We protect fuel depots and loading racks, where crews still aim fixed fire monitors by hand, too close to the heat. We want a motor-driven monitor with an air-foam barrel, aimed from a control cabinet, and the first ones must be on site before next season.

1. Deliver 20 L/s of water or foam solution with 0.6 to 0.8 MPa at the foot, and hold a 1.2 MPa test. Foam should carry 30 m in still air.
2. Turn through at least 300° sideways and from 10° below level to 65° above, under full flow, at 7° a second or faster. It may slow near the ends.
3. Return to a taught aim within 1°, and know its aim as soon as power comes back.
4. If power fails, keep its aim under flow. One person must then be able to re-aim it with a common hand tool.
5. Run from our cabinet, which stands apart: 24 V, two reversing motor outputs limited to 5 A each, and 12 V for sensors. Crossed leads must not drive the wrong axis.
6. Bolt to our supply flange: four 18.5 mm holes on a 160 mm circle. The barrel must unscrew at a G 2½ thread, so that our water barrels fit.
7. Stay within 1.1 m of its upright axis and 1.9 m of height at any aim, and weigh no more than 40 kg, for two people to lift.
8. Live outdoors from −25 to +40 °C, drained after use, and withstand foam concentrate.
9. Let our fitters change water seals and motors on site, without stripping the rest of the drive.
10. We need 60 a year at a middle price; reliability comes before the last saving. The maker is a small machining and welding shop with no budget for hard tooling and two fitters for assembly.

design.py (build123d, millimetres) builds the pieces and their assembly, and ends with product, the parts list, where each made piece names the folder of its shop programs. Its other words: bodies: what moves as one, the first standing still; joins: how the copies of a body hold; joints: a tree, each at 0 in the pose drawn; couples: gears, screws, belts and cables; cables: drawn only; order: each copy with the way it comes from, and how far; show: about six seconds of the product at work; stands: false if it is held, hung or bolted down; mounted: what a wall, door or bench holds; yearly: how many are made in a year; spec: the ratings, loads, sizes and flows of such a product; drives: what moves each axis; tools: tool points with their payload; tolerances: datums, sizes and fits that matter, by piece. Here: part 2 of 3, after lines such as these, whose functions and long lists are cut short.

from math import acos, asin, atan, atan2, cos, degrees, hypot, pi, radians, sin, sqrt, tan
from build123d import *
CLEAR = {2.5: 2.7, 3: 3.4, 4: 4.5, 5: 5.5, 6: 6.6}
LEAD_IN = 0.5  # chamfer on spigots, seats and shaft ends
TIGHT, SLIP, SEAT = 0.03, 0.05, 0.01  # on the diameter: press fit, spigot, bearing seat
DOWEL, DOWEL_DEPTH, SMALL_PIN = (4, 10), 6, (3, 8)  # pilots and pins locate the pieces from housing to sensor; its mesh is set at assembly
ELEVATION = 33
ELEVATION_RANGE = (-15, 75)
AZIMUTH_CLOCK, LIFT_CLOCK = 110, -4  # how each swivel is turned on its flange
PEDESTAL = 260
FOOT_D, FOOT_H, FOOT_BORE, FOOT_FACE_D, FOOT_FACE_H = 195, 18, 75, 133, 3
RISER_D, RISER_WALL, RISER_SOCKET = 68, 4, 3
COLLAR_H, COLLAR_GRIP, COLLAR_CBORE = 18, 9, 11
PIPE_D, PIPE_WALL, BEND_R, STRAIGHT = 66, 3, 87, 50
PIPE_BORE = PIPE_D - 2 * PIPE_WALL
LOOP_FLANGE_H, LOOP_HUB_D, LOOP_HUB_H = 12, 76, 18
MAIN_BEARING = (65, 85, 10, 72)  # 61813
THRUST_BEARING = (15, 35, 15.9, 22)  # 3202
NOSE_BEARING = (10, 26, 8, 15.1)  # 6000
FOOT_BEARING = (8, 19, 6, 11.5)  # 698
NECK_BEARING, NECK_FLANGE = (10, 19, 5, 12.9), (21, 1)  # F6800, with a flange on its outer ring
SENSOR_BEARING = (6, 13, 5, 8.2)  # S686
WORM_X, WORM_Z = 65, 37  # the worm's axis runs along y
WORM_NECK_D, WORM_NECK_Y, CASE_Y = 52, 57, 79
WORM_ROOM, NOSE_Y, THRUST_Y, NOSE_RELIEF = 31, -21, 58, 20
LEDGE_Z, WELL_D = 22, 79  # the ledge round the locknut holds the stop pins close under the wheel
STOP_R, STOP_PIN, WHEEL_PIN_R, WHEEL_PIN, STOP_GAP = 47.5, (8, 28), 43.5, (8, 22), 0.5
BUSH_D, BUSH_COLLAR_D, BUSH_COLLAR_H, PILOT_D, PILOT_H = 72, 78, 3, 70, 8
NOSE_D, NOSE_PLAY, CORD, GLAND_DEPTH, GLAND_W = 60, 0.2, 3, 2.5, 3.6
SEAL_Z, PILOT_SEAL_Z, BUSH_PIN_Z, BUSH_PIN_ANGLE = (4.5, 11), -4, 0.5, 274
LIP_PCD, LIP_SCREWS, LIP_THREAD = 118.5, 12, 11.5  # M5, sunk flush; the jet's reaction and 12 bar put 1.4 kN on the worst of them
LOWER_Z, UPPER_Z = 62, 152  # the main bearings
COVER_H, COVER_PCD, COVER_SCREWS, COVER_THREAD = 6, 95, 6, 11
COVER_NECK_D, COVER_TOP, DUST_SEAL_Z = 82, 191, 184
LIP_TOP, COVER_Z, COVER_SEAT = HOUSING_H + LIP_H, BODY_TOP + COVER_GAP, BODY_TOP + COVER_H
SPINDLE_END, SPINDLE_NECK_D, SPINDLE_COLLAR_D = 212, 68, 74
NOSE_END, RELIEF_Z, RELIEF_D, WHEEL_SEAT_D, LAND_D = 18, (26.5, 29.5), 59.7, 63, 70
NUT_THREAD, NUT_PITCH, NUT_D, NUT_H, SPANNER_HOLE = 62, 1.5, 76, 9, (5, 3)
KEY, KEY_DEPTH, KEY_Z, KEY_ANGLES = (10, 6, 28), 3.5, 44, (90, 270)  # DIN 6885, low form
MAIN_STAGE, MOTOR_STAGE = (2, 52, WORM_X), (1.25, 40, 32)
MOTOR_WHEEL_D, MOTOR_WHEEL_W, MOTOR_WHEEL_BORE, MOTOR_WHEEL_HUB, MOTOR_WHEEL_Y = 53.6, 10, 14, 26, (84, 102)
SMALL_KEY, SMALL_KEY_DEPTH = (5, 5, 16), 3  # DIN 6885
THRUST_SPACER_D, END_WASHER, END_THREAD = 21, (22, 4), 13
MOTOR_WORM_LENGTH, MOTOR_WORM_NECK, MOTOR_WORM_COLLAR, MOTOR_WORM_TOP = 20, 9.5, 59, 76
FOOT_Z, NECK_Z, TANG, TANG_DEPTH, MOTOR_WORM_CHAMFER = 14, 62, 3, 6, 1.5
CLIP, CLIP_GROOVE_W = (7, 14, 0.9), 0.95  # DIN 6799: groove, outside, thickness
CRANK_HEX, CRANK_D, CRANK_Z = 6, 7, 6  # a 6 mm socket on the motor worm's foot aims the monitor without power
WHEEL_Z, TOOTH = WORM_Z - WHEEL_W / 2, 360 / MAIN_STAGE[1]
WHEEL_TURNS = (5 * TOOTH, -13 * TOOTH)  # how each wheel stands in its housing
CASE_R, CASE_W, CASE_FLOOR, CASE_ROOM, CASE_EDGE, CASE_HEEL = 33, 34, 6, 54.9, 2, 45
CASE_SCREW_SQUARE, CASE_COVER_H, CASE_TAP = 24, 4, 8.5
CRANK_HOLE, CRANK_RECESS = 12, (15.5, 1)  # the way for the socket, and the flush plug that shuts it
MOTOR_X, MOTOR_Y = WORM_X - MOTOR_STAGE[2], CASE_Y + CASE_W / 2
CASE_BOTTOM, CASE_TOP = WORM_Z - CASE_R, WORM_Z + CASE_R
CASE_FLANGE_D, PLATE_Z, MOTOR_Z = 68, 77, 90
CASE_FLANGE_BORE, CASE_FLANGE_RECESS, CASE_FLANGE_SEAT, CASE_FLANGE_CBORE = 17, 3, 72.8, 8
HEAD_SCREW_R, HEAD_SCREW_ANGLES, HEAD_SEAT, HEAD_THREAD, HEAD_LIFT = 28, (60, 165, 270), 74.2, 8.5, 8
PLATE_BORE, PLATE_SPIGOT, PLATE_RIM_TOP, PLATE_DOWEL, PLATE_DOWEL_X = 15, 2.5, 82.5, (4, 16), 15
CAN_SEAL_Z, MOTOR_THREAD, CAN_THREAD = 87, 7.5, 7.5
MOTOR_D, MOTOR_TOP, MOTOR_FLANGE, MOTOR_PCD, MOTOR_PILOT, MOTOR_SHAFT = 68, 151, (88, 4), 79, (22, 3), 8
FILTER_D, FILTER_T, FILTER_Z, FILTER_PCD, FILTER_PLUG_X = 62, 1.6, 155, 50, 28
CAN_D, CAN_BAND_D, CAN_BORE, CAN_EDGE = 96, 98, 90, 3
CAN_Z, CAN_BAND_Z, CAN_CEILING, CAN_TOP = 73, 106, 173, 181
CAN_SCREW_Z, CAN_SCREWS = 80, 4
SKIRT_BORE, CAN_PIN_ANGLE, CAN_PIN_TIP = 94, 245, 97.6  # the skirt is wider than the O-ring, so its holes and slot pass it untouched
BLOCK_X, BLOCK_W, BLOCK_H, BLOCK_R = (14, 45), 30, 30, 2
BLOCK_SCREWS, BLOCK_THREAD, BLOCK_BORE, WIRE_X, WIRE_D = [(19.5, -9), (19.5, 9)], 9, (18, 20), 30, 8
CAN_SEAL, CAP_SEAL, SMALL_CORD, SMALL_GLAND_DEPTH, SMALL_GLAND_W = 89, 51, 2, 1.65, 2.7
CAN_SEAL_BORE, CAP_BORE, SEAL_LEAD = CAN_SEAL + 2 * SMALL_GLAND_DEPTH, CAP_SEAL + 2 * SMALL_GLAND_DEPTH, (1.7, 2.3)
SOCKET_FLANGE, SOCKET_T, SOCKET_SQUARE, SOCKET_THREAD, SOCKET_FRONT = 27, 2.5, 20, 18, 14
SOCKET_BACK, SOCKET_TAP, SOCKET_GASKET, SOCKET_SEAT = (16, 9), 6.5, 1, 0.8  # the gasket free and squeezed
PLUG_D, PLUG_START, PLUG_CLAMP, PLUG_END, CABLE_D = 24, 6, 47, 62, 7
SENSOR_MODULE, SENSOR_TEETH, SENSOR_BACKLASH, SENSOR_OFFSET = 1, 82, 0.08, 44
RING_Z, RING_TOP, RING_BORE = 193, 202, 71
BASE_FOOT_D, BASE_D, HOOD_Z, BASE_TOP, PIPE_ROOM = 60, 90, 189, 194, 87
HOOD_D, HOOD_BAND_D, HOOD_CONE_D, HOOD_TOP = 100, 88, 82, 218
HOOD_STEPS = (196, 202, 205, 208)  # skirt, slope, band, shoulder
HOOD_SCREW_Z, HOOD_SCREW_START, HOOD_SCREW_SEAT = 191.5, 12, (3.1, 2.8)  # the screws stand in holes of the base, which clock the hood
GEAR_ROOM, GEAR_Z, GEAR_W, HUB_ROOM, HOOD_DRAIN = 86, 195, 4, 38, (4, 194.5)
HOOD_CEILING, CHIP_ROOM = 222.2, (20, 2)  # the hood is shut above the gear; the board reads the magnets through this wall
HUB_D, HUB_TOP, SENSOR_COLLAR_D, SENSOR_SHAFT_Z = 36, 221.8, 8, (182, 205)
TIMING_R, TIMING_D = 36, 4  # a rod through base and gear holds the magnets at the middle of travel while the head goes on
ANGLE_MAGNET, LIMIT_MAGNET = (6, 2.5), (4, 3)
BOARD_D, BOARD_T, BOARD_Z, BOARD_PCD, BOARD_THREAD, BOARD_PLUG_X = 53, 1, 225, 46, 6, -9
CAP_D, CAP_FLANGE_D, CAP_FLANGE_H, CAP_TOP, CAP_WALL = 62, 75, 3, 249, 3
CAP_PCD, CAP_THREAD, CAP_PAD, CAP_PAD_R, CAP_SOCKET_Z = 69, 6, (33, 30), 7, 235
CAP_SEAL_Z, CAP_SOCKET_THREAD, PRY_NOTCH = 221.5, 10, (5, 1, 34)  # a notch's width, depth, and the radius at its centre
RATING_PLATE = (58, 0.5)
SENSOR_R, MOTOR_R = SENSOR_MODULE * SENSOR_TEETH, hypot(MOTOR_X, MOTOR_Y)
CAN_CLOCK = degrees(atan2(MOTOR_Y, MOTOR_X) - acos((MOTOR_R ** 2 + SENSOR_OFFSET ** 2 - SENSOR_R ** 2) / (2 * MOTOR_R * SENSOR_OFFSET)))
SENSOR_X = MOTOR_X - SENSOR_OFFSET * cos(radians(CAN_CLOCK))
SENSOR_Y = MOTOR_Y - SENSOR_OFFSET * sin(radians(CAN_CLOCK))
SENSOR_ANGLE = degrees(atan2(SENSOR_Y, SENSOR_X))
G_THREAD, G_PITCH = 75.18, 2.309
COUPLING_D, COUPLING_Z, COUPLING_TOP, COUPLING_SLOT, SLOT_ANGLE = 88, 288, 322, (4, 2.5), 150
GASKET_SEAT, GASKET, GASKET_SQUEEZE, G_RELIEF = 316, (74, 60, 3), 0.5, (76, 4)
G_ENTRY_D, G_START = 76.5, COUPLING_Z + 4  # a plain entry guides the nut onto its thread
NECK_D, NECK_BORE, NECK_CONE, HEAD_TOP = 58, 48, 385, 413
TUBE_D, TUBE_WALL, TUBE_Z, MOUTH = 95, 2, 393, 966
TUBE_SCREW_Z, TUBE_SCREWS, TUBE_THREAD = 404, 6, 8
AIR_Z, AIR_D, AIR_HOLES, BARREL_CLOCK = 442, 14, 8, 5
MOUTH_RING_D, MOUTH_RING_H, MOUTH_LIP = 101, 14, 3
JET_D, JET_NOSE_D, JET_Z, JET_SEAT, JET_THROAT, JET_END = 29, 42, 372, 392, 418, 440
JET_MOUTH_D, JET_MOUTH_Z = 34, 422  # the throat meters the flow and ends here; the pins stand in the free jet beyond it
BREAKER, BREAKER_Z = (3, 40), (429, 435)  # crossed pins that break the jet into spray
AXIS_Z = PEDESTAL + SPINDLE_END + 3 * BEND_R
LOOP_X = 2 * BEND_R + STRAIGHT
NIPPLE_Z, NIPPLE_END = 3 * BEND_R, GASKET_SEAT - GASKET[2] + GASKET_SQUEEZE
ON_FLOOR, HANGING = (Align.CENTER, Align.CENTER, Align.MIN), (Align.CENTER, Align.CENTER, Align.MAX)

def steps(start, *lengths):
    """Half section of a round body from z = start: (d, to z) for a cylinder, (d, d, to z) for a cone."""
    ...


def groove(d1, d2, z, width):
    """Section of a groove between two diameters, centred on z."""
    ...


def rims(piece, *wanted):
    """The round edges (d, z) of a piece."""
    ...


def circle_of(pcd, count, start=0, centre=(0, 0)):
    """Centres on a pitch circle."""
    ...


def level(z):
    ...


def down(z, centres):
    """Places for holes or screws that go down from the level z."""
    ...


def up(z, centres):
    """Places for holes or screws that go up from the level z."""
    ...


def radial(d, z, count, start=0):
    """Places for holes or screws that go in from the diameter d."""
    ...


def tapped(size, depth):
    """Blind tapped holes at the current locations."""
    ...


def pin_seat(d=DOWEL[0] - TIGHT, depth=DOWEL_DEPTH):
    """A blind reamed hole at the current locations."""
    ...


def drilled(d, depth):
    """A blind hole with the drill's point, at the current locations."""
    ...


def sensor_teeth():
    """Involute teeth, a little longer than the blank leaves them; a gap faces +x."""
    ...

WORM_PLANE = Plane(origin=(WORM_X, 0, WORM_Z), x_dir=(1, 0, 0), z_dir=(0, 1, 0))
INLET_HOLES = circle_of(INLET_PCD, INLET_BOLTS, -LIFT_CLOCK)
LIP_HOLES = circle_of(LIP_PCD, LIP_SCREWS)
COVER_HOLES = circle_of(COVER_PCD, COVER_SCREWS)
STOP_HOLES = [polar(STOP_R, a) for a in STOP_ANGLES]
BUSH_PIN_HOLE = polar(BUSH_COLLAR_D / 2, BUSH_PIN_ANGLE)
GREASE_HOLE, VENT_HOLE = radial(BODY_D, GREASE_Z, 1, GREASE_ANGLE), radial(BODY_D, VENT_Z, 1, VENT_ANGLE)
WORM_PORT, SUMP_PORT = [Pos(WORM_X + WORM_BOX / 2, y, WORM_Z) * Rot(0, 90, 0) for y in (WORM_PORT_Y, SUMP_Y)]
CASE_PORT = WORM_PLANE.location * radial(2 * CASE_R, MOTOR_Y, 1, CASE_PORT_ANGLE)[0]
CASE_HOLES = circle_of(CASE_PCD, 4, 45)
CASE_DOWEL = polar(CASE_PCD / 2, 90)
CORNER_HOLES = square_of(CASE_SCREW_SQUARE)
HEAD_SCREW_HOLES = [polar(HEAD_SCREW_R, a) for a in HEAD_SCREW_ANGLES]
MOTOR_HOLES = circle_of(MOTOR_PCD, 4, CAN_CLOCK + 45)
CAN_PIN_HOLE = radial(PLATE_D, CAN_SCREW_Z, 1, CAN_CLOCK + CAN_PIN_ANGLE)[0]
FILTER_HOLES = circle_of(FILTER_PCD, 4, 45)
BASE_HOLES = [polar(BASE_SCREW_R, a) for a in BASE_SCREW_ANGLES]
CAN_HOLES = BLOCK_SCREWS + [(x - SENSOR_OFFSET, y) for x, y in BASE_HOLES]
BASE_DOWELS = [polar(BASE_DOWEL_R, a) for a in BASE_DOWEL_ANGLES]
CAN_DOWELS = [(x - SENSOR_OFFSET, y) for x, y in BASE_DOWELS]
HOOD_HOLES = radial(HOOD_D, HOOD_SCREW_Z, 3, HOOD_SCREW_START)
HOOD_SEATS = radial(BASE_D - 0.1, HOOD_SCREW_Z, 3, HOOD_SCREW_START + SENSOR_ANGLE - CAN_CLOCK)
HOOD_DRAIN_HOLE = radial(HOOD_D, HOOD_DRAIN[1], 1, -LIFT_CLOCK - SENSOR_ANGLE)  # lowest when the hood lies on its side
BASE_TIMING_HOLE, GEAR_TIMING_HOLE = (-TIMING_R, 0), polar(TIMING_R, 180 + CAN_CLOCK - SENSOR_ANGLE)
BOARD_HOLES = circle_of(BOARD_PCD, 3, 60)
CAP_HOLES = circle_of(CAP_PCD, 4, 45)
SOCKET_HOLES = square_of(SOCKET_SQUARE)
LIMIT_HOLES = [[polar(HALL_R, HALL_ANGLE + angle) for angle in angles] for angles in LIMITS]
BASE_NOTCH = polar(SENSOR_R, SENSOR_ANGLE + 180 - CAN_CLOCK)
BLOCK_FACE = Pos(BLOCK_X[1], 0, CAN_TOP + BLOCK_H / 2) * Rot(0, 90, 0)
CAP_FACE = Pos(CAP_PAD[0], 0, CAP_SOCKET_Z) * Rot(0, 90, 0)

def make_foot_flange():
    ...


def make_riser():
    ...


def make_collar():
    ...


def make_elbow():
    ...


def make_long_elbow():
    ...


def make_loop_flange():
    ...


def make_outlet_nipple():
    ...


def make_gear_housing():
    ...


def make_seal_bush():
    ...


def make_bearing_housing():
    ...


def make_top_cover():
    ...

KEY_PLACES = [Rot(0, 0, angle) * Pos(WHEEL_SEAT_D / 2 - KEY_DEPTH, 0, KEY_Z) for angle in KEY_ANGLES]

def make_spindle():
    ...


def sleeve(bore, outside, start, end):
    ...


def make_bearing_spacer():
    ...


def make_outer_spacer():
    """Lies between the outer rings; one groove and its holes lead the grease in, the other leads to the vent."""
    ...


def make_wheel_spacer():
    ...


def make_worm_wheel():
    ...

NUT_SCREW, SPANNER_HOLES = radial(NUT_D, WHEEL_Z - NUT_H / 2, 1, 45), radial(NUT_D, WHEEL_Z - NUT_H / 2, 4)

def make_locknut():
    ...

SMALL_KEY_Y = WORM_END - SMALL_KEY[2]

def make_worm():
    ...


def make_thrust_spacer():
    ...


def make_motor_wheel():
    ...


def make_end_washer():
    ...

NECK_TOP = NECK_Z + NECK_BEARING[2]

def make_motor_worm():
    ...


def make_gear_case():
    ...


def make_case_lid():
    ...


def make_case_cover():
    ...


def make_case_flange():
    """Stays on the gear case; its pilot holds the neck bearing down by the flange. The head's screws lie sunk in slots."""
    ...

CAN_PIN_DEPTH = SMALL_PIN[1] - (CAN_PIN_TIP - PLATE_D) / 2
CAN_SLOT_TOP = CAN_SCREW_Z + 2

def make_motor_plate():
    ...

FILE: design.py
def make_motor_can():
    with BuildPart() as can:
        revolve(steps(CAN_Z, (CAN_BAND_D, CAN_BAND_Z - 1), (CAN_BAND_D, CAN_D, CAN_BAND_Z), (CAN_D, CAN_TOP)))
        revolve(steps(CAN_Z, (SKIRT_BORE, PLATE_RIM_TOP), (SKIRT_BORE, CAN_SEAL_BORE, PLATE_RIM_TOP + SEAL_LEAD[1]), (CAN_SEAL_BORE, MOTOR_Z), (CAN_BORE, CAN_CEILING)), mode=Mode.SUBTRACT)
        fillet(rims(can, (CAN_D, CAN_TOP)), CAN_EDGE)
        chamfer(rims(can, (CAN_BAND_D, CAN_Z), (SKIRT_BORE, CAN_Z)), LEAD_IN)
        with Locations(down(CAN_TOP, CAN_HOLES)):
            Hole(CLEAR[4] / 2, CAN_TOP - CAN_CEILING)
        with Locations(down(CAN_TOP, CAN_DOWELS)):
            pin_seat(DOWEL[0] + SLIP, DOWEL[1] - DOWEL_DEPTH)
        with Locations((WIRE_X, 0, CAN_TOP)):
            Hole(WIRE_D / 2, CAN_TOP - CAN_CEILING)
        with Locations(radial(CAN_BAND_D, CAN_SCREW_Z, CAN_SCREWS)):
            Hole(CLEAR[3] / 2, CAN_D / 8)
        with Locations(level(CAN_SLOT_TOP)), PolarLocations(SKIRT_BORE / 2, 1, CAN_PIN_ANGLE):
            Box(CAN_D / 8, SMALL_PIN[0] + SLIP, CAN_SLOT_TOP - CAN_Z, align=HANGING, mode=Mode.SUBTRACT)
    return can.part


def make_socket_block():
    with BuildPart() as block:
        with BuildSketch(Plane.XY.offset(CAN_TOP)):
            with Locations((sum(BLOCK_X) / 2, 0)):
                RectangleRounded(BLOCK_X[1] - BLOCK_X[0], BLOCK_W, BLOCK_R)
        extrude(amount=BLOCK_H)
        chamfer(block.edges().group_by(Axis.Z)[-1], 1)
        with Locations(BLOCK_FACE):
            Hole(BLOCK_BORE[0] / 2, BLOCK_BORE[1])
            with Locations(SOCKET_HOLES):
                tapped(3, SOCKET_TAP)
        with Locations((WIRE_X, 0, CAN_TOP)):
            Hole(WIRE_D / 2, BLOCK_H / 2)
        with Locations(up(CAN_TOP, BLOCK_SCREWS)):
            tapped(4, BLOCK_THREAD)
    return block.part


def bare_board(d, thickness, holes, screw):
    with BuildPart() as board:
        Cylinder(d / 2, thickness, align=ON_FLOOR)
        with Locations(holes):
            Hole((screw + 0.2) / 2)
    return board.part


def make_filter_board():
    return bare_board(FILTER_D, FILTER_T, FILTER_HOLES, 3)


# ======================================================================== Position sensor
SENSOR_TIP, GEAR_ROOM_TOP = SENSOR_MODULE * (SENSOR_TEETH + 2), GEAR_Z + GEAR_W + 1


def sensor_ring_blank():
    return sleeve(RING_BORE, SENSOR_TIP, RING_Z, RING_TOP)


def make_sensor_ring():
    with BuildPart() as ring:
        add(sensor_ring_blank())
        extrude(sensor_teeth(), CAP_TOP, dir=(0, 0, 1), mode=Mode.INTERSECT)
    return ring.part


SENSOR_BEARING_Z = BASE_TOP - 2 * SENSOR_BEARING[2]


def sensor_gear_blank():
    with BuildPart() as blank:
        revolve(steps(BASE_TOP, (SENSOR_COLLAR_D, GEAR_Z), (SENSOR_TIP, GEAR_Z + GEAR_W), (HUB_D, HUB_TOP)))
        chamfer(rims(blank, (HUB_D, HUB_TOP)), 0.3)
        with Locations(up(BASE_TOP, [(0, 0)])):
            pin_seat(SENSOR_BEARING[0] - SEAT - TIGHT, SENSOR_SHAFT_Z[1] - BASE_TOP)
    return blank.part


def make_sensor_gear():
    """The magnets are potted in the gear's own hub, so they keep their place to its timing hole."""
    with BuildPart() as gear:
        add(sensor_gear_blank())
        extrude(sensor_teeth(), CAP_TOP, dir=(0, 0, 1), mode=Mode.INTERSECT)
        with Locations(down(HUB_TOP, LIMIT_HOLES[0] + LIMIT_HOLES[1])):
            Hole(LIMIT_MAGNET[0] / 2 + SLIP, LIMIT_MAGNET[1])
        with Locations(level(HUB_TOP)):
            Hole(ANGLE_MAGNET[0] / 2 + SLIP, ANGLE_MAGNET[1])
        with Locations(GEAR_TIMING_HOLE):
            Hole(TIMING_D / 2, HUB_TOP)
    return gear.part


def make_sensor_shaft():
    with BuildPart() as shaft:
        start, end = SENSOR_SHAFT_Z
        revolve(steps(start, (SENSOR_COLLAR_D, SENSOR_BEARING_Z), (SENSOR_BEARING[0] - SEAT, end)))
        chamfer(rims(shaft, (SENSOR_BEARING[0], end)), LEAD_IN)
    return shaft.part


def make_sensor_base():
    with BuildPart() as base:
        revolve(steps(CAN_TOP, (BASE_FOOT_D, HOOD_Z), (BASE_D - 0.1, BASE_TOP)))
        revolve(steps(CAN_TOP, (SENSOR_BEARING[1] - 2, SENSOR_BEARING_Z), (SENSOR_BEARING[1] + TIGHT, BASE_TOP)), mode=Mode.SUBTRACT)
        chamfer(rims(base, (BASE_D, BASE_TOP), (BASE_FOOT_D, CAN_TOP)), LEAD_IN)
        chamfer(rims(base, (SENSOR_BEARING[1], BASE_TOP)), 0.3)
        with Locations(BASE_NOTCH):
            Hole(PIPE_ROOM / 2, BASE_TOP)
        with Locations(BASE_TIMING_HOLE):
            Hole(TIMING_D / 2, BASE_TOP)
        with Locations(up(CAN_TOP, BASE_HOLES)):
            tapped(4, BLOCK_THREAD)
        with Locations(up(CAN_TOP, BASE_DOWELS)):
            pin_seat()
        with Locations(HOOD_SEATS):
            drilled(*HOOD_SCREW_SEAT)
    return base.part


def make_sensor_hood():
    with BuildPart() as hood:
        skirt, slope, band, shoulder = HOOD_STEPS
        revolve(steps(HOOD_Z, (HOOD_D, skirt), (HOOD_D, HOOD_BAND_D, slope), (HOOD_BAND_D, band), (HOOD_BAND_D, HOOD_CONE_D, shoulder),
                      (HOOD_CONE_D, CAP_FLANGE_D, HOOD_TOP), (CAP_BORE - 0.1, BOARD_Z)))
        revolve(steps(HOOD_Z, (BASE_D, BASE_TOP), (GEAR_ROOM, GEAR_ROOM_TOP), (HUB_ROOM, HOOD_CEILING)), mode=Mode.SUBTRACT)
        fillet(rims(hood, (HOOD_D, skirt), (HOOD_BAND_D, slope), (HOOD_BAND_D, band)), 3)
        chamfer(rims(hood, (HOOD_D, HOOD_Z), (BASE_D, HOOD_Z), (CAP_BORE, BOARD_Z), (CAP_FLANGE_D, HOOD_TOP)), LEAD_IN)
        revolve(groove(CAP_SEAL, CAP_BORE, CAP_SEAL_Z, SMALL_GLAND_W), mode=Mode.SUBTRACT)
        with Locations(level(BOARD_Z)):
            Hole(CHIP_ROOM[0] / 2, CHIP_ROOM[1])
        with Locations((-SENSOR_R, 0)):
            Hole(PIPE_ROOM / 2, HOOD_TOP)
        with Locations(down(HOOD_TOP, CAP_HOLES)):
            tapped(3, CAP_THREAD)
        with Locations(down(BOARD_Z, BOARD_HOLES)):
            tapped(2.5, BOARD_THREAD)
        with Locations(HOOD_HOLES):
            Hole(1.5, HOOD_D - BASE_D)
        with Locations(HOOD_DRAIN_HOLE):
            Hole(HOOD_DRAIN[0] / 2, HOOD_D - BASE_D)
    return hood.part


def cap_outline():
    """The cap's wall, with the pad for its socket."""
    with BuildSketch(Plane.XY.offset(HOOD_TOP + CAP_FLANGE_H)) as outline:
        Circle(CAP_D / 2)
        Rectangle(*CAP_PAD, align=(Align.MIN, Align.CENTER))
        for end, radius in ((-1, 1), (0, CAP_PAD_R)):
            fillet(outline.vertices().filter_by(lambda v: abs(abs(v.Y) - CAP_PAD[1] / 2) < 0.01).group_by(Axis.X)[end], radius)
    return outline.sketch


def make_sensor_cap():
    with BuildPart() as cap:
        revolve(steps(HOOD_TOP, (CAP_FLANGE_D, HOOD_TOP + CAP_FLANGE_H)))
        extrude(cap_outline(), CAP_TOP - HOOD_TOP - CAP_FLANGE_H)
        chamfer(cap.edges().group_by(Axis.Z)[-1], LEAD_IN)
        revolve(steps(HOOD_TOP, (CAP_BORE + SEAL_LEAD[0], CAP_BORE, HOOD_TOP + SEAL_LEAD[1]), (CAP_BORE, CAP_TOP - CAP_WALL)), mode=Mode.SUBTRACT)
        chamfer(rims(cap, (CAP_FLANGE_D, HOOD_TOP)), LEAD_IN)
        with BuildSketch(Plane.XY.offset(HOOD_TOP)):
            with PolarLocations(PRY_NOTCH[2] + PRY_NOTCH[0] / 2, 2, 90):
                SlotCenterToCenter(PRY_NOTCH[0], PRY_NOTCH[0])
        extrude(amount=PRY_NOTCH[1], mode=Mode.SUBTRACT)
        with Locations(down(HOOD_TOP, CAP_HOLES)):
            Hole(CLEAR[3] / 2, CAP_FLANGE_H)
        with Locations(CAP_FACE):
            Hole(BLOCK_BORE[0] / 2, CAP_D / 4)
            with Locations(SOCKET_HOLES):
                tapped(3, CAP_SOCKET_THREAD)
    return cap.part


def make_rating_plate():
    with BuildPart() as plate:
        Cylinder(RATING_PLATE[0] / 2, RATING_PLATE[1], align=ON_FLOOR)
    return plate.part


def make_sensor_board():
    return bare_board(BOARD_D, BOARD_T, BOARD_HOLES, 2.5)


# ======================================================================== Foam barrel
TUBE_BORE, TUBE_END = TUBE_D - 2 * TUBE_WALL, MOUTH - MOUTH_LIP
HEAD_HOLES = radial(TUBE_BORE, TUBE_SCREW_Z, TUBE_SCREWS, -SLOT_ANGLE)
JET_ROOM = JET_NOSE_D + 1


def make_barrel_neck():
    with BuildPart() as neck:
        head = TUBE_BORE - 0.3
        revolve(steps(COUPLING_Z, (COUPLING_D, COUPLING_TOP), (NECK_D, NECK_CONE), (NECK_D, head, TUBE_Z), (head, HEAD_TOP)))
        revolve(steps(COUPLING_Z, (G_ENTRY_D, G_START), (G_THREAD, GASKET_SEAT - G_RELIEF[1]), (G_RELIEF[0], GASKET_SEAT), (PIPE_BORE, NECK_BORE + 1, COUPLING_TOP + 4),
                      (NECK_BORE + 1, JET_Z - 2), (NECK_BORE, JET_SEAT), (JET_ROOM, HEAD_TOP)), mode=Mode.SUBTRACT)
        chamfer(rims(neck, (COUPLING_D, COUPLING_Z), (COUPLING_D, COUPLING_TOP), (head, HEAD_TOP)), 1)
        fillet(rims(neck, (NECK_D, COUPLING_TOP), (NECK_D, NECK_CONE)), 2)
        with PolarLocations(COUPLING_D / 2, 2):
            Box(2 * COUPLING_SLOT[1], COUPLING_SLOT[0], COUPLING_TOP + 1, align=ON_FLOOR, mode=Mode.SUBTRACT)
        with Locations(HEAD_HOLES):
            tapped(4, TUBE_THREAD)
    return neck.part


BREAKER_PLACES = [radial(JET_NOSE_D, z, 1, 90 * k)[0] for k, z in enumerate(BREAKER_Z)]


def make_jet():
    with BuildPart() as jet:
        revolve(steps(JET_Z, (NECK_BORE + 2 * TIGHT, JET_SEAT), (JET_NOSE_D, JET_END)))
        revolve(steps(JET_Z, (NECK_BORE - 3, JET_D + 4, JET_SEAT), (JET_D + 4, JET_D, JET_THROAT), (JET_D, JET_MOUTH_Z), (JET_MOUTH_D, JET_END)), mode=Mode.SUBTRACT)
        chamfer(rims(jet, (NECK_BORE, JET_SEAT), (JET_NOSE_D, JET_END)), LEAD_IN)
        with Locations(BREAKER_PLACES):
            Hole((BREAKER[0] - TIGHT) / 2)
    return jet.part


def make_foam_tube():
    with BuildPart() as tube:
        revolve(groove(TUBE_BORE, TUBE_D, (TUBE_Z + TUBE_END) / 2, TUBE_END - TUBE_Z))
        with Locations(radial(TUBE_D, AIR_Z, AIR_HOLES)):
            Hole(AIR_D / 2, TUBE_D / 8)
        with Locations(radial(TUBE_D, TUBE_SCREW_Z, TUBE_SCREWS)):
            Hole(CLEAR[4] / 2, TUBE_D / 8)
    return tube.part


def make_mouth_ring():
    with BuildPart() as ring:
        start = MOUTH - MOUTH_RING_H
        revolve(steps(start, (MOUTH_RING_D, MOUTH)))
        revolve(steps(start, (TUBE_D + 0.25, TUBE_END), (TUBE_BORE, MOUTH)), mode=Mode.SUBTRACT)
        fillet(rims(ring, (MOUTH_RING_D, MOUTH)), 1.5)
        chamfer(rims(ring, (MOUTH_RING_D, start), (TUBE_D + 0.25, start), (TUBE_BORE, MOUTH)), LEAD_IN)
    return ring.part


def make_gasket():
    with BuildPart() as gasket:
        Cylinder(GASKET[0] / 2, GASKET[2], align=ON_FLOOR)
        Hole(GASKET[1] / 2)
    return gasket.part


# ======================================================================== Bought parts
def make_screw(kind, d, length):
    """Socket cap (ISO 4762), button (ISO 7380), pan (ISO 7045), countersunk (ISO 10642) or set screw (ISO 4026)."""
    head_d, head_h = {"cap": (1.5 * d + 1, d), "button": (1.9 * d, 0.55 * d), "pan": (1.2 * d + 2, 0.6 * d + 0.6)}.get(kind, (d, 0))
    with BuildPart() as screw:
        revolve(steps(-length, (0.8 * d, d, 0.1 * d - length), (d, 0)))
        if kind == "countersunk":
            revolve(steps(-0.62 * d, (d, 2.24 * d, 0)))
        elif kind != "set":
            revolve(steps(0, (head_d, head_h)))
            fillet(rims(screw, (head_d, head_h)), head_h * (0.1 if kind == "cap" else 0.8))
        with BuildSketch(Plane.XY.offset(head_h)):
            if kind == "pan":
                Rectangle(d, d / 5)
                Rectangle(d / 5, d)
            else:
                RegularPolygon(d * {"cap": 0.4, "set": 0.25}.get(kind, 0.31), 6, major_radius=False)
        extrude(amount=-0.4 * d, mode=Mode.SUBTRACT)
    return screw.part


def make_hex_bolt():
    """ISO 4017 M6 x 25."""
    with BuildPart() as bolt:
        with BuildSketch():
            RegularPolygon(5, 6, major_radius=False)
        extrude(amount=4)
        revolve(steps(0, (12, 3.4), (12, 9.8, 4)), mode=Mode.INTERSECT)
        revolve(steps(-25, (4.8, 6, -24.4), (6, 0)))
    return bolt.part


WASHER_H = 1.6


def make_washer():
    """ISO 7089 M6."""
    with BuildPart() as washer:
        Cylinder(6, WASHER_H, align=ON_FLOOR)
        Hole(3.2)
    return washer.part


def make_pin(d, length):
    """A dowel pin or a disc magnet."""
    with BuildPart() as pin:
        Cylinder(d / 2, length, align=ON_FLOOR)
        chamfer(pin.edges().filter_by(GeomType.CIRCLE), min(d, length) / 12)
    return pin.part


def make_key(width, height, length):
    """A round-ended parallel key that lies along z, its back on x = 0."""
    with BuildPart() as key:
        with BuildSketch(Plane.YZ):
            SlotOverall(length, width, rotation=90)
        extrude(amount=height)
    return key.part


def make_o_ring(bore, cord):
    with BuildPart() as ring:
        Torus((bore + cord) / 2, cord / 2)
    return ring.part


def make_inner_ring(bore, outside, width, shoulder):
    return sleeve(bore, shoulder, 0, width)


def make_outer_ring(bore, outside, width, shoulder):
    """The outer ring of a ball bearing; balls, cage and any seals are one web on it"""
    with BuildPart() as ring:
        revolve(groove(outside - (outside - bore) / 3, outside, width / 2, width))
        revolve(groove(shoulder + 0.1, outside - 1, width / 2, width - 0.6))
        chamfer(rims(ring, (outside, 0), (outside, width)), 0.3)
    return ring.part


def make_flanged_ring():
    with BuildPart() as ring:
        add(make_outer_ring(*NECK_BEARING))
        revolve(groove(NECK_BEARING[1] - 1, NECK_FLANGE[0], NECK_BEARING[2] - NECK_FLANGE[1] / 2, NECK_FLANGE[1]))
    return ring.part


def make_clip():
    """DIN 6799; its mouth faces +x."""
    with BuildPart() as clip:
        with BuildSketch():
            Circle(CLIP[1] / 2)
            Circle(CLIP[0] / 2, mode=Mode.SUBTRACT)
            Rectangle(CLIP[1], 0.85 * CLIP[0], align=(Align.MIN, Align.CENTER), mode=Mode.SUBTRACT)
        extrude(amount=CLIP[2])
    return clip.part


def make_crank_plug():
    """A rubber blanking plug; its bead catches behind the case cover."""
    with BuildPart() as plug:
        start = CASE_BOTTOM - CASE_COVER_H
        revolve(steps(start, (CRANK_RECESS[0] - 0.5, start + CRANK_RECESS[1]), (CRANK_HOLE, CASE_BOTTOM), (CRANK_HOLE + 1, CRANK_HOLE - 1, CASE_BOTTOM + 1.5)))
        revolve(steps(start + 2, (CRANK_HOLE - 4, CRANK_Z)), mode=Mode.SUBTRACT)
    return plug.part

# A gear-motor maker's flange motor with a tang, ordered to these sizes
def make_motor():
    """Case, magnets and brush gear of the motor, with four bosses for the filter board."""
    with BuildPart() as motor:
        flange_top = MOTOR_Z + MOTOR_FLANGE[1]
        revolve(steps(MOTOR_Z - MOTOR_PILOT[1] + 0.5, (MOTOR_PILOT[0] - SLIP, MOTOR_Z), (MOTOR_FLANGE[0], flange_top), (MOTOR_D, MOTOR_TOP)))
        chamfer(rims(motor, (MOTOR_D, MOTOR_TOP)), 1)
        revolve(steps(0, (MOTOR_SHAFT + 0.05, flange_top + 6), (45, MOTOR_TOP - 20), (21, MOTOR_TOP - 10), (MOTOR_SHAFT + 0.05, MOTOR_TOP - 3)), mode=Mode.SUBTRACT)
        with Locations(down(flange_top, circle_of(MOTOR_PCD, 4, 45))):
            Hole(CLEAR[4] / 2, MOTOR_FLANGE[1])
        with Locations(down(FILTER_Z, FILTER_HOLES)):
            Cylinder(3.5, FILTER_Z - MOTOR_TOP, align=HANGING)
            tapped(3, CAP_THREAD)
    return motor.part


def make_armature():
    """Armature, commutator and shaft, which ends in a tang."""
    with BuildPart() as armature:
        revolve(steps(MOTOR_WORM_TOP + 0.5, (MOTOR_SHAFT, MOTOR_Z + MOTOR_FLANGE[1] + 6.1), (44, MOTOR_TOP - 20.1), (20, MOTOR_TOP - 11), (MOTOR_SHAFT, MOTOR_TOP - 4)))
        with BuildSketch(Plane.XY.offset(MOTOR_WORM_TOP + 0.5)):
            Circle(MOTOR_SHAFT / 2)
            Rectangle(TANG - SLIP, MOTOR_SHAFT, mode=Mode.INTERSECT)
        extrude(amount=-TANG_DEPTH)
    return armature.part


def make_socket():
    with BuildPart() as socket:
        with BuildSketch():
            RectangleRounded(SOCKET_FLANGE, SOCKET_FLANGE, 3)
        extrude(amount=SOCKET_T)
        revolve(steps(-SOCKET_BACK[1], (SOCKET_BACK[0], 0), (SOCKET_THREAD, SOCKET_FRONT)))
        with Locations(SOCKET_HOLES):
            Hole(1.6)
    return socket.part


def make_socket_gasket():
    with BuildPart() as gasket:
        with BuildSketch():
            RectangleRounded(SOCKET_FLANGE, SOCKET_FLANGE, 3)
        extrude(amount=SOCKET_GASKET)
        Hole(SOCKET_BACK[0] / 2 + 0.2)
        with Locations(SOCKET_HOLES):
            Hole(1.6)
    return gasket.part


def make_plug():
    """Coupling ring, shell, cable clamp with its two screws, and boot."""
    with BuildPart() as plug:
        revolve(steps(PLUG_START, (PLUG_D, 12), (22, 15), (PLUG_D, 23), (18, 28), (21, 37), (21, 15, 41), (15, PLUG_CLAMP + 4), (13, 11, PLUG_END)))
        chamfer(rims(plug, (PLUG_D, PLUG_START), (PLUG_D, 23)), 1)
        revolve(steps(0, (SOCKET_THREAD, SOCKET_FRONT)), mode=Mode.SUBTRACT)
        with BuildSketch(Plane.YZ):
            with Locations((0, PLUG_CLAMP)):
                SlotOverall(26, 7)
        extrude(amount=4, both=True)
        with BuildSketch(Plane.YZ):
            with Locations((-9.5, PLUG_CLAMP), (9.5, PLUG_CLAMP)):
                Circle(2.6)
        extrude(amount=-7)
        with BuildSketch(Plane.YZ):
            with Locations((-9.5, PLUG_CLAMP), (9.5, PLUG_CLAMP)):
                Circle(1.5)
        extrude(amount=8)
    return plug.part


def make_grease_nipple():
    """DIN 71412 A, M6 x 1."""
    with BuildPart() as nipple:
        with BuildSketch():
            RegularPolygon(3.5, 6, major_radius=False)
        extrude(amount=3)
        revolve(steps(-5.5, (6, 3), (4.6, 7), (4.6, 6.5, 8.5), (6.5, 4, 12)))
    return nipple.part


def make_gear_nipple():
    """DIN 3405 A, M6 x 1: the flush kind, with a funnel for the gun's point."""
    with BuildPart() as nipple:
        with BuildSketch():
            RegularPolygon(3.5, 6, major_radius=False)
        extrude(amount=3)
        revolve(steps(-5.5, (6, 0)))
        revolve(steps(1.5, (2, 5.5, 3)), mode=Mode.SUBTRACT)
    return nipple.part


def make_nipple_cap():
    with BuildPart() as cap:
        revolve(steps(3, (11, 12), (11, 7, 29)))
        fillet(rims(cap, (7, 29)), 2)
        revolve(steps(3, (5.5, 7), (5.5, 6.4, 8.5), (6.4, 4.2, 12)), mode=Mode.SUBTRACT)
    return cap.part


# ======================================================================== Where things stand
AZIMUTH = Pos(0, 0, PEDESTAL) * Rot(0, 0, AZIMUTH_CLOCK)
LIFT = Pos(LOOP_X - BEND_R - SPINDLE_END, 0, AXIS_Z) * Rot(0, 90, 0) * Rot(0, 0, LIFT_CLOCK)
SWIVELS = (AZIMUTH, LIFT)
OUTLET = Pos(0, 0, AXIS_Z) * Rot(90 - ELEVATION, 0, 0)
BARREL = OUTLET * Rot(0, 0, BARREL_CLOCK)
WHEELS = [s * Rot(0, 0, turn) for s, turn in zip(SWIVELS, WHEEL_TURNS)]
BODIES = [s * Rot(0, 0, clock) for s, clock in zip(SWIVELS, (0, 60))]  # each grease nipple faces the front
WORMS = [s * WORM_PLANE.location for s in SWIVELS]
MOTORS = [s * Pos(MOTOR_X, MOTOR_Y) for s in SWIVELS]
CANS = [m * Rot(0, 0, CAN_CLOCK) for m in MOTORS]
SENSORS = [s * Pos(SENSOR_X, SENSOR_Y) * Rot(0, 0, SENSOR_ANGLE) for s in SWIVELS]
OFF_MIDDLE = (0, ELEVATION - sum(ELEVATION_RANGE) / 2)  # how far each axis stands from the middle of its travel
GEARS = [s * Rot(0, 0, turn) for s, turn in zip(SENSORS, OFF_MIDDLE)]
RINGS = [s * Rot(0, 0, SENSOR_ANGLE + 180 / SENSOR_TEETH - turn) for s, turn in zip(SWIVELS, OFF_MIDDLE)]
BASES = [c * Pos(-SENSOR_OFFSET, 0) for c in CANS]
SOCKETS = [place for can, sensor in zip(CANS, SENSORS) for place in (can * BLOCK_FACE * level(SOCKET_SEAT), sensor * CAP_FACE * level(SOCKET_SEAT))]
NIPPLES = [b * GREASE_HOLE[0] for b in BODIES]
# The four leads run on along the floor to the plugs that go into the control cabinet
CABINET_PLUGS = [Pos(-460, y, PLUG_D / 2) * Rot(0, 90, 0) for y in (60, 25, 130, 95)]


def each(places, piece, *pattern):
    """A copy of the piece in every place, or one at every point of a pattern there."""
    return [place * at * piece for place in places for at in pattern or [Location()]]


if __name__ == "__main__":
    long_elbow, elbow, hood, cap, plug = make_long_elbow(), make_elbow(), make_sensor_hood(), make_sensor_cap(), make_plug()
    m4x10, m4x16, m3x6, m3x8 = make_screw("cap", 4, 10), make_screw("cap", 4, 16), make_screw("pan", 3, 6), make_screw("pan", 3, 8)
    stop_pin, dowel, small_pin, socket = make_pin(*STOP_PIN), make_pin(*DOWEL), make_pin(*SMALL_PIN), make_socket()
    cap_screw, sunk_m5x16, button_m4x8 = make_screw("button", 3, 8), make_screw("countersunk", 5, 16), make_screw("button", 4, 8)
    main_bearings = level(LOWER_Z), level(UPPER_Z)
    sensor_bearings = level(SENSOR_BEARING_Z), level(SENSOR_BEARING_Z + SENSOR_BEARING[2])
    assembly = Compound(children=[
        Location() * make_foot_flange(),  # Foot flange-1
        level(FOOT_H - RISER_SOCKET) * make_riser(),  # Riser-1
        AZIMUTH * make_collar(),  # Collar-1
        *each([AZIMUTH], make_screw("cap", 6, 20), *up(-COLLAR_GRIP, INLET_HOLES)),  # Collar screw
        level(PEDESTAL + SPINDLE_END) * Rot(0, 0, 180) * long_elbow,  # Long elbow-1
        Pos(-LOOP_X, 0, AXIS_Z - BEND_R) * Rot(180, 0, 0) * elbow,  # Elbow-1
        Pos(-LOOP_X, 0, AXIS_Z - BEND_R) * elbow,  # Elbow-2
        LIFT * make_loop_flange(),  # Loop flange-1
        *each([LIFT], make_washer(), *up(-LOOP_FLANGE_H, INLET_HOLES)),  # Flange washer
        *each([LIFT], make_hex_bolt(), *up(-LOOP_FLANGE_H - WASHER_H, INLET_HOLES)),  # Flange bolt
        OUTLET * Pos(LOOP_X, 0, BEND_R) * Rot(0, 180, 0) * elbow,  # Elbow-3
        OUTLET * Pos(LOOP_X, 0, BEND_R) * Rot(0, 0, 180) * elbow,  # Elbow-4
        OUTLET * level(NIPPLE_Z) * Rot(180, 0, 0) * long_elbow,  # Long elbow-2
        OUTLET * make_outlet_nipple(),  # Outlet nipple-1

        *each(SWIVELS, make_gear_housing()),  # Gear housing
        *each(SWIVELS, make_gear_nipple(), WORM_PORT, CASE_PORT),  # Gear nipple
        AZIMUTH * SUMP_PORT * make_screw("set", 6, 5),  # Drain plug-1
        *each(SWIVELS, make_seal_bush()),  # Seal bush
        *each(SWIVELS, small_pin, *down(BUSH_PIN_Z, [BUSH_PIN_HOLE])),  # Bush pin
        *each(SWIVELS, make_o_ring(NOSE_D, CORD), *map(level, SEAL_Z)),  # Spindle seal
        *each(SWIVELS, make_o_ring(PILOT_D - 2 * GLAND_DEPTH, CORD), level(PILOT_SEAL_Z)),  # Pilot seal
        *each([AZIMUTH], stop_pin, *down(WHEEL_Z - STOP_GAP - STOP_PIN[1], STOP_HOLES[:1])),  # Stop pin
        *each([LIFT], stop_pin, *down(WHEEL_Z - STOP_GAP - STOP_PIN[1], STOP_HOLES)),  # Stop pin
        *each(BODIES, make_bearing_housing()),  # Bearing housing
        *each(SWIVELS, sunk_m5x16, *down(LIP_TOP, LIP_HOLES)),  # Lip screw
        *each(SWIVELS, make_top_cover()),  # Top cover
        *each(SWIVELS, m4x16, *down(COVER_SEAT, COVER_HOLES)),  # Cover screw
        *each(SWIVELS, make_o_ring(LAND_D - 1, CORD), level(DUST_SEAL_Z)),  # Dust seal
        *each(NIPPLES, make_grease_nipple()),  # Grease nipple
        NIPPLES[0] * make_nipple_cap(),  # Nipple cap-1
        *each(BODIES, button_m4x8, *VENT_HOLE),  # Vent screw
        *each(SWIVELS, make_outer_ring(*MAIN_BEARING), *main_bearings),  # Main bearing outer
        *each(SWIVELS, make_inner_ring(*MAIN_BEARING), *main_bearings),  # Main bearing inner
        *each(SWIVELS, make_outer_spacer()),  # Outer spacer
        *each(WHEELS, make_spindle()),  # Spindle
        *each(WHEELS, make_bearing_spacer()),  # Bearing spacer
        *each(WHEELS, make_wheel_spacer()),  # Wheel spacer
        *each(WHEELS, make_key(*KEY), *KEY_PLACES),  # Wheel key
        *each(WHEELS, make_worm_wheel()),  # Worm wheel
        *each(WHEELS, make_pin(*WHEEL_PIN), Pos(-WHEEL_PIN_R, 0, LEDGE_Z + STOP_GAP)),  # Wheel pin
        *each(WHEELS, make_locknut()),  # Locknut
        *each(WHEELS, make_screw("set", 4, 6), NUT_SCREW[0] * level(6 - (NUT_D - NUT_THREAD) / 2)),  # Nut screw
        *each(RINGS, make_sensor_ring()),  # Sensor ring

        *each(WORMS, make_worm()),  # Worm
        *each(WORMS, make_outer_ring(*NOSE_BEARING), level(NOSE_Y - NOSE_BEARING[2])),  # Nose bearing outer
        *each(WORMS, make_inner_ring(*NOSE_BEARING), level(NOSE_Y - NOSE_BEARING[2])),  # Nose bearing inner
        *each(WORMS, make_outer_ring(*THRUST_BEARING), level(THRUST_Y)),  # Thrust bearing outer
        *each(WORMS, make_inner_ring(*THRUST_BEARING), level(THRUST_Y)),  # Thrust bearing inner
        *each(WORMS, make_thrust_spacer()),  # Thrust spacer
        *each(WORMS, make_motor_wheel()),  # Motor wheel
        *each(WORMS, make_key(*SMALL_KEY), Pos(MOTOR_WHEEL_BORE / 2 - SMALL_KEY_DEPTH, 0, SMALL_KEY_Y + SMALL_KEY[2] / 2)),  # Worm key
        *each(WORMS, make_end_washer()),  # End washer
        *each(WORMS, sunk_m5x16, level(MOTOR_WHEEL_Y[1] + END_WASHER[1])),  # End screw
        *each(WORMS, dowel, *down(CASE_Y - DOWEL_DEPTH, [CASE_DOWEL])),  # Case dowel
        *each(SWIVELS, make_gear_case()),  # Gear case
        *each(WORMS, m4x16, *down(CASE_Y + CASE_FLOOR, CASE_HOLES)),  # Case screw
        *each(WORMS, make_case_lid()),  # Case lid
        *each(MOTORS, make_case_cover()),  # Case cover
        *each(MOTORS, make_screw("pan", 3, 10), *up(CASE_BOTTOM - CASE_COVER_H, CORNER_HOLES)),  # Case cover screw
        *each(MOTORS, make_crank_plug()),  # Crank plug
        *each(MOTORS, make_motor_worm(), Rot(0, 0, 180)),  # Motor worm
        *each(MOTORS, make_outer_ring(*FOOT_BEARING), level(FOOT_Z)),  # Foot bearing outer
        *each(MOTORS, make_inner_ring(*FOOT_BEARING), level(FOOT_Z)),  # Foot bearing inner
        *each(MOTORS, make_flanged_ring(), level(NECK_Z)),  # Neck bearing outer
        *each(MOTORS, make_inner_ring(*NECK_BEARING), level(NECK_Z)),  # Neck bearing inner
        *each(MOTORS, make_clip(), level(NECK_TOP)),  # Worm clip
        *each(MOTORS, make_pin(*PLATE_DOWEL), Pos(PLATE_DOWEL_X, 0, CASE_TOP - DOWEL_DEPTH)),  # Plate dowel
        *each(MOTORS, make_case_flange()),  # Case flange
        *each(MOTORS, m4x10, *down(CASE_FLANGE_SEAT, CORNER_HOLES)),  # Plate screw

        *each(MOTORS, make_motor_plate()),  # Motor plate
        *each(MOTORS, m4x10, *up(HEAD_SEAT, HEAD_SCREW_HOLES)),  # Head screw
        *each(MOTORS, make_o_ring(CAN_SEAL, SMALL_CORD), level(CAN_SEAL_Z)),  # Can seal
        *each(MOTORS, small_pin, CAN_PIN_HOLE * level(-CAN_PIN_DEPTH)),  # Can pin
        *each(CANS, make_motor()),  # Motor
        *each(MOTORS, make_armature()),  # Armature
        *each(MOTORS, m4x10, *down(MOTOR_Z + MOTOR_FLANGE[1], MOTOR_HOLES)),  # Motor screw
        *each(CANS, make_filter_board(), level(FILTER_Z)),  # Filter board
        *each(CANS, m3x6, *down(FILTER_Z + FILTER_T, FILTER_HOLES)),  # Filter screw
        *each(CANS, make_motor_can()),  # Motor can
        *each(CANS, cap_screw, *radial(CAN_BAND_D, CAN_SCREW_Z, CAN_SCREWS)),  # Can screw
        *each(CANS, make_socket_block()),  # Socket block
        *each(CANS, m4x16, *up(CAN_CEILING, CAN_HOLES)),  # Ceiling screw

        *each(BASES, make_sensor_base()),  # Sensor base
        *each(BASES, dowel, *up(CAN_TOP + DOWEL_DEPTH, BASE_DOWELS)),  # Base dowel
        SENSORS[0] * hood,  # Azimuth hood-1
        SENSORS[1] * hood,  # Elevation hood-1
        *each(SENSORS, make_screw("set", 3, 8), *[at * level(-SLIP) for at in HOOD_HOLES]),  # Hood screw
        *each(SENSORS, make_outer_ring(*SENSOR_BEARING), *sensor_bearings),  # Sensor bearing outer
        *each(SENSORS, make_inner_ring(*SENSOR_BEARING), *sensor_bearings),  # Sensor bearing inner
        *each(GEARS, make_sensor_shaft()),  # Sensor shaft
        *each(GEARS, make_sensor_gear()),  # Sensor gear
        *each(GEARS, make_pin(*ANGLE_MAGNET), level(HUB_TOP - ANGLE_MAGNET[1])),  # Angle magnet
        *each([g * at for g, holes in zip(GEARS, LIMIT_HOLES) for at in down(HUB_TOP - LIMIT_MAGNET[1], holes)], make_pin(*LIMIT_MAGNET)),  # Limit magnet
        *each(SENSORS, make_sensor_board(), level(BOARD_Z)),  # Sensor board
        *each(SENSORS, make_screw("pan", 2.5, 6), *down(BOARD_Z + BOARD_T, BOARD_HOLES)),  # Board screw
        *each(SENSORS, make_o_ring(CAP_SEAL, SMALL_CORD), level(CAP_SEAL_Z)),  # Cap seal
        SENSORS[0] * cap,  # Azimuth cap-1
        SENSORS[1] * cap,  # Elevation cap-1
        *each(SENSORS[:1], cap_screw, *down(HOOD_TOP + CAP_FLANGE_H, CAP_HOLES)),  # Azimuth cap screw
        *each(SENSORS[1:], cap_screw, *down(HOOD_TOP + CAP_FLANGE_H, CAP_HOLES)),  # Elevation cap screw
        *each(SENSORS, make_rating_plate(), level(CAP_TOP)),  # Rating plate
        *each(SOCKETS, make_socket_gasket(), level(-SOCKET_SEAT)),  # Socket gasket
        *each(SOCKETS[::2], socket),  # Power socket
        *each(SOCKETS[1::2], socket),  # Socket
        *each(SOCKETS, m3x8, *down(SOCKET_T, SOCKET_HOLES)),  # Socket screw
        *each(SOCKETS[::2], plug),  # Power plug
        *each(SOCKETS[1::2], plug),  # Plug
        *each(CABINET_PLUGS[::2], plug),  # Cabinet power plug
        *each(CABINET_PLUGS[1::2], plug),  # Cabinet plug

        BARREL * Rot(0, 0, SLOT_ANGLE) * make_barrel_neck(),  # Barrel neck-1
        BARREL * level(GASKET_SEAT - GASKET[2]) * make_gasket(),  # Gasket-1
        BARREL * make_jet(),  # Jet-1
        *each([BARREL], make_pin(*BREAKER), *[at * level(-(JET_NOSE_D + BREAKER[1]) / 2) for at in BREAKER_PLACES]),  # Breaker pin
        BARREL * make_foam_tube(),  # Foam tube-1
        *each([BARREL], button_m4x8, *radial(TUBE_D, TUBE_SCREW_Z, TUBE_SCREWS)),  # Tube screw
        BARREL * make_mouth_ring(),  # Mouth ring-1
    ])


# ======================================================================== The product
RED, CREAM, GREY = "#c8120f paint", "#e8d39a paint", "#8f979c paint"
ALU, CAST, STAINLESS, STEEL, BRONZE = "aluminium 6061-T6", "aluminium A356", "stainless steel 304", "mild steel S235", "phosphor bronze"
AXES = ("azimuth", "elevation")
MOTOR = "DC motor 24 V 50 W 3000 rpm, permanent magnet, flange 88"
POWER, SIGNAL = "2RMD18, 4 pins of 1.5 mm, 15 A", "2RM18, 7 pins of 1 mm, 6 A"


def made(material, finish, folder=None, **more):
    return {"folder": folder, "material": material, "finish": finish, **more}


def thread(male, d, pitch, start, end, at=(0, 0)):
    return {"male": male, "d": d, "pitch": pitch, "from": [*at, start], "to": [*at, end]}


def bearing(name, bought, grams=None, material="bearing steel 100Cr6"):
    """A ball bearing as its two rings."""
    extra = lambda share: {"material": material, "finish": "steel", "grams": round(grams * share)} if grams else {}
    return {f"{name} outer": {"bought": bought, **extra(0.6)}, f"{name} inner": {"bought": bought, **extra(0.4)}}


def press_band(d, z, band):
    """The band of a turned press fit."""
    return {"features": [{"at": [0, 0, z], "d": d, "size": band}]}


def spacer_band(bore, outside):
    """Both spacers are clamped, so their lengths must agree within the main bearings' end play."""
    r = (bore + outside) / 4
    return {"datums": [[r, 0, UPPER_Z]], "features": [{"at": [r, 0, LOWER_Z + MAIN_BEARING[2]], "place": 0.04}]}


def of(k, *names, count=1):
    """The copies in swivel k (0 azimuth, 1 elevation) of pieces that each swivel has count times."""
    return [f"{name}-{k * count + n + 1}" for name in names for n in range(count)]


def point(place, *at):
    return [round(v, 2) for v in (place * Pos(*at)).position]


def way(place, *direction):
    return [round(v, 4) for v in (place * Pos(*direction)).position - place.position]


def own(k, name):
    return f"{AXES[k].capitalize()} {name}"


def stop_pins(k):
    return [["Stop pin-1"], ["Stop pin-2", "Stop pin-3"]][k]


def limit_magnets(k):
    return [["Limit magnet-1"], ["Limit magnet-2", "Limit magnet-3"]][k]


def stator(k):
    """What stands still in a swivel."""
    return [*of(k, "Gear housing", "Seal bush", "Bush pin", "Pilot seal", "Bearing housing", "Outer spacer", "Top cover", "Dust seal", "Grease nipple", "Vent screw",
                "Nose bearing outer", "Thrust bearing outer", "Gear case", "Case lid", "Case cover", "Crank plug", "Foot bearing outer", "Neck bearing outer",
                "Case flange", "Motor plate", "Motor", "Filter board", "Motor can", "Socket block", "Sensor base", "Sensor board", "Cap seal", "Rating plate",
                "Case dowel", "Plate dowel", "Can pin", "Can seal", "Power socket", "Power plug", "Socket", "Plug"),
            *of(k, "Spindle seal", "Main bearing outer", "Sensor bearing outer", "Socket gasket", "Gear nipple", "Base dowel", count=2),
            *of(k, "Head screw", "Hood screw", "Board screw", count=3),
            *of(k, "Case screw", "Case cover screw", "Plate screw", "Motor screw", "Filter screw", "Can screw", count=4), *of(k, "Ceiling screw", count=5),
            *of(k, "Lip screw", count=LIP_SCREWS), *of(k, "Cover screw", count=COVER_SCREWS), *of(k, "Socket screw", count=8), *stop_pins(k),
            *of(0, own(k, "hood"), own(k, "cap")), *of(0, own(k, "cap screw"), count=4)]


def rotor(k):
    """What turns with a spindle."""
    return [*of(k, "Spindle", "Bearing spacer", "Wheel spacer", "Worm wheel", "Wheel pin", "Locknut", "Nut screw", "Sensor ring"),
            *of(k, "Main bearing inner", "Wheel key", count=2)]


def shafts(k):
    return {f"{AXES[k]} worm": of(k, "Worm", "Nose bearing inner", "Thrust bearing inner", "Thrust spacer", "Motor wheel", "Worm key", "End washer", "End screw"),
            f"{AXES[k]} motor": of(k, "Motor worm", "Foot bearing inner", "Neck bearing inner", "Worm clip", "Armature"),
            f"{AXES[k]} sensor": [*of(k, "Sensor shaft", "Sensor gear", "Angle magnet"), *of(k, "Sensor bearing inner", count=2), *limit_magnets(k)]}


def swivel_joins(k):
    """Press fits, snaps, and what is bonded: magnets, small bearings, the rating plate, and the end screw of the reversing worm, with thread locker."""
    pairs = [("Bush pin", "Gear housing"), ("Wheel pin", "Worm wheel"), ("Sensor ring", "Spindle"), ("Nose bearing outer", "Gear housing"), ("Thrust bearing inner", "Worm"),
             ("Case dowel", "Gear housing"), ("Plate dowel", "Gear case"), ("Can pin", "Motor plate"), ("Sensor gear", "Sensor shaft")]
    return [*[[*of(k, a, b), "press"] for a, b in pairs],
            *[[pin, *of(k, "Gear housing"), "press"] for pin in stop_pins(k)],
            *[[pin, *of(k, "Sensor base"), "press"] for pin in of(k, "Base dowel", count=2)],
            *[[ring, *of(k, "Spindle"), "press"] for ring in of(k, "Main bearing inner", count=2)],
            [*of(k, "Worm clip", "Motor worm"), "snap"], [*of(k, "Crank plug", "Case cover"), "snap"], [*of(k, "Foot bearing inner", "Motor worm"), "glue"],
            *[[ring, *of(k, "Sensor base"), "glue"] for ring in of(k, "Sensor bearing outer", count=2)],
            *[[magnet, *of(k, "Sensor gear"), "glue"] for magnet in [*of(k, "Angle magnet"), *limit_magnets(k)]],
            [*of(k, "End screw", "Worm"), "glue"], [*of(k, "Rating plate"), own(k, "cap-1"), "glue"]]


def swivel_joints(k):
    on = ("base", "turret")[k]
    return [{"name": f"{AXES[k]} {name}", "type": "hinge", "on": on, "moves": f"{AXES[k]} {name}", "at": point(places[k], 0, 0, z), "axis": way(places[k], 0, 0, 1)}
            for name, places, z in (("worm", WORMS, 0), ("motor", MOTORS, WORM_Z), ("sensor", SENSORS, SENSOR_BEARING_Z))]


def swivel_couples(k):
    axis, sense = AXES[k], (1, -1)[k]
    return [{"follows": f"{axis} worm", "drive": axis, "ratio": -sense * MAIN_STAGE[1], "between": of(k, "Worm", "Worm wheel")},
            {"follows": f"{axis} motor", "drive": f"{axis} worm", "ratio": -MOTOR_STAGE[1], "between": of(k, "Motor worm", "Motor wheel")},
            {"follows": f"{axis} sensor", "drive": axis, "ratio": -sense, "between": of(k, "Sensor gear", "Sensor ring")}]


# ---- Order of assembly
def put(copies, direction=None, travel=None, **more):
    return {"put": copies, **({"from": direction, "travel": travel} if direction else {}), **more}


def group(name, *steps):
    return {"group": name, "steps": list(steps)}


def unit(k, name):
    return f"{AXES[k]} {name}"


def fit(k, name, direction, travel, **more):
    """Puts a group of swivel k in place."""
    return put(["@" + unit(k, name)], direction, travel, **more)


def rings(k, name, n=0, count=1):
    """Both rings of one bearing."""
    return of(k, f"{name} outer", f"{name} inner", count=count)[n::count]


def singly(copies, direction, travel):
    return [put([copy], direction, travel) for copy in copies]


def welded(chain, *directions):
    """Lengths of the waterway, each butted to the one before."""
    return [put(chain[:1]), *[put([copy], direction, 20) for copy, direction in zip(chain[1:], directions)]]


def screwed(copies, places, travel=25):
    """Screws that each come from their own side."""
    return [put([copy], way(place, 0, 0, 1), travel) for copy, place in zip(copies, places)]


def head_order(k):
    """Builds the head on the bench: the sensor, on the can, over the motor."""
    top, bottom = way(SWIVELS[k], 0, 0, 1), way(SWIVELS[k], 0, 0, -1)
    socket = lambda n, name: [*screwed([f"Socket gasket-{2 * k + n + 1}"], SOCKETS[2 * k + n:], 10), *screwed(of(k, name), SOCKETS[2 * k + n:], 20),
                              put(of(2 * k + n, "Socket screw", count=4), way(SOCKETS[2 * k + n], 0, 0, 1), 15)]
    return [
        group(unit(k, "gear"), put(of(k, "Sensor gear")), put([*of(k, "Angle magnet"), *limit_magnets(k)], top, 10)),
        group(unit(k, "angle sensor"), put(of(k, "Sensor base")), put(of(k, "Base dowel", count=2), bottom, 12),
              put(rings(k, "Sensor bearing", 0, 2), top, 15), put(rings(k, "Sensor bearing", 1, 2), top, 10), put(of(k, "Sensor shaft"), bottom, 30), fit(k, "gear", top, 15),
              put([own(k, "hood-1")], top, 40), *screwed(of(k, "Hood screw", count=3), [SENSORS[k] * at for at in HOOD_HOLES], 12),
              put(of(k, "Cap seal"), top, 10), put(of(k, "Sensor board"), top, 10), put(of(k, "Board screw", count=3), top, 15),
              put([own(k, "cap-1")], top, 20), put(of(0, own(k, "cap screw"), count=4), top, 35), put(of(k, "Rating plate"), top, 10), *socket(1, "Socket")),
        group(unit(k, "can"), put(of(k, "Motor can")), put(of(k, "Socket block"), top, 20), put(of(k, "Ceiling screw", count=5)[:2], bottom, 120), *socket(0, "Power socket"),
              fit(k, "angle sensor", top, 40), put(of(k, "Ceiling screw", count=5)[2:], bottom, 120)),
        group(unit(k, "head"), put(of(k, "Motor plate")), *screwed(of(k, "Can pin"), [MOTORS[k] * CAN_PIN_HOLE], 12), put(of(k, "Can seal"), top, 10),
              put(of(k, "Motor", "Armature"), top, 28), put(of(k, "Motor screw", count=4), top, 80),
              put(of(k, "Filter board"), top, 10), put(of(k, "Filter screw", count=4), top, 15), fit(k, "can", top, 95),
              *screwed(of(k, "Can screw", count=4), [CANS[k] * at for at in radial(CAN_D, 0, CAN_SCREWS)], 12))]
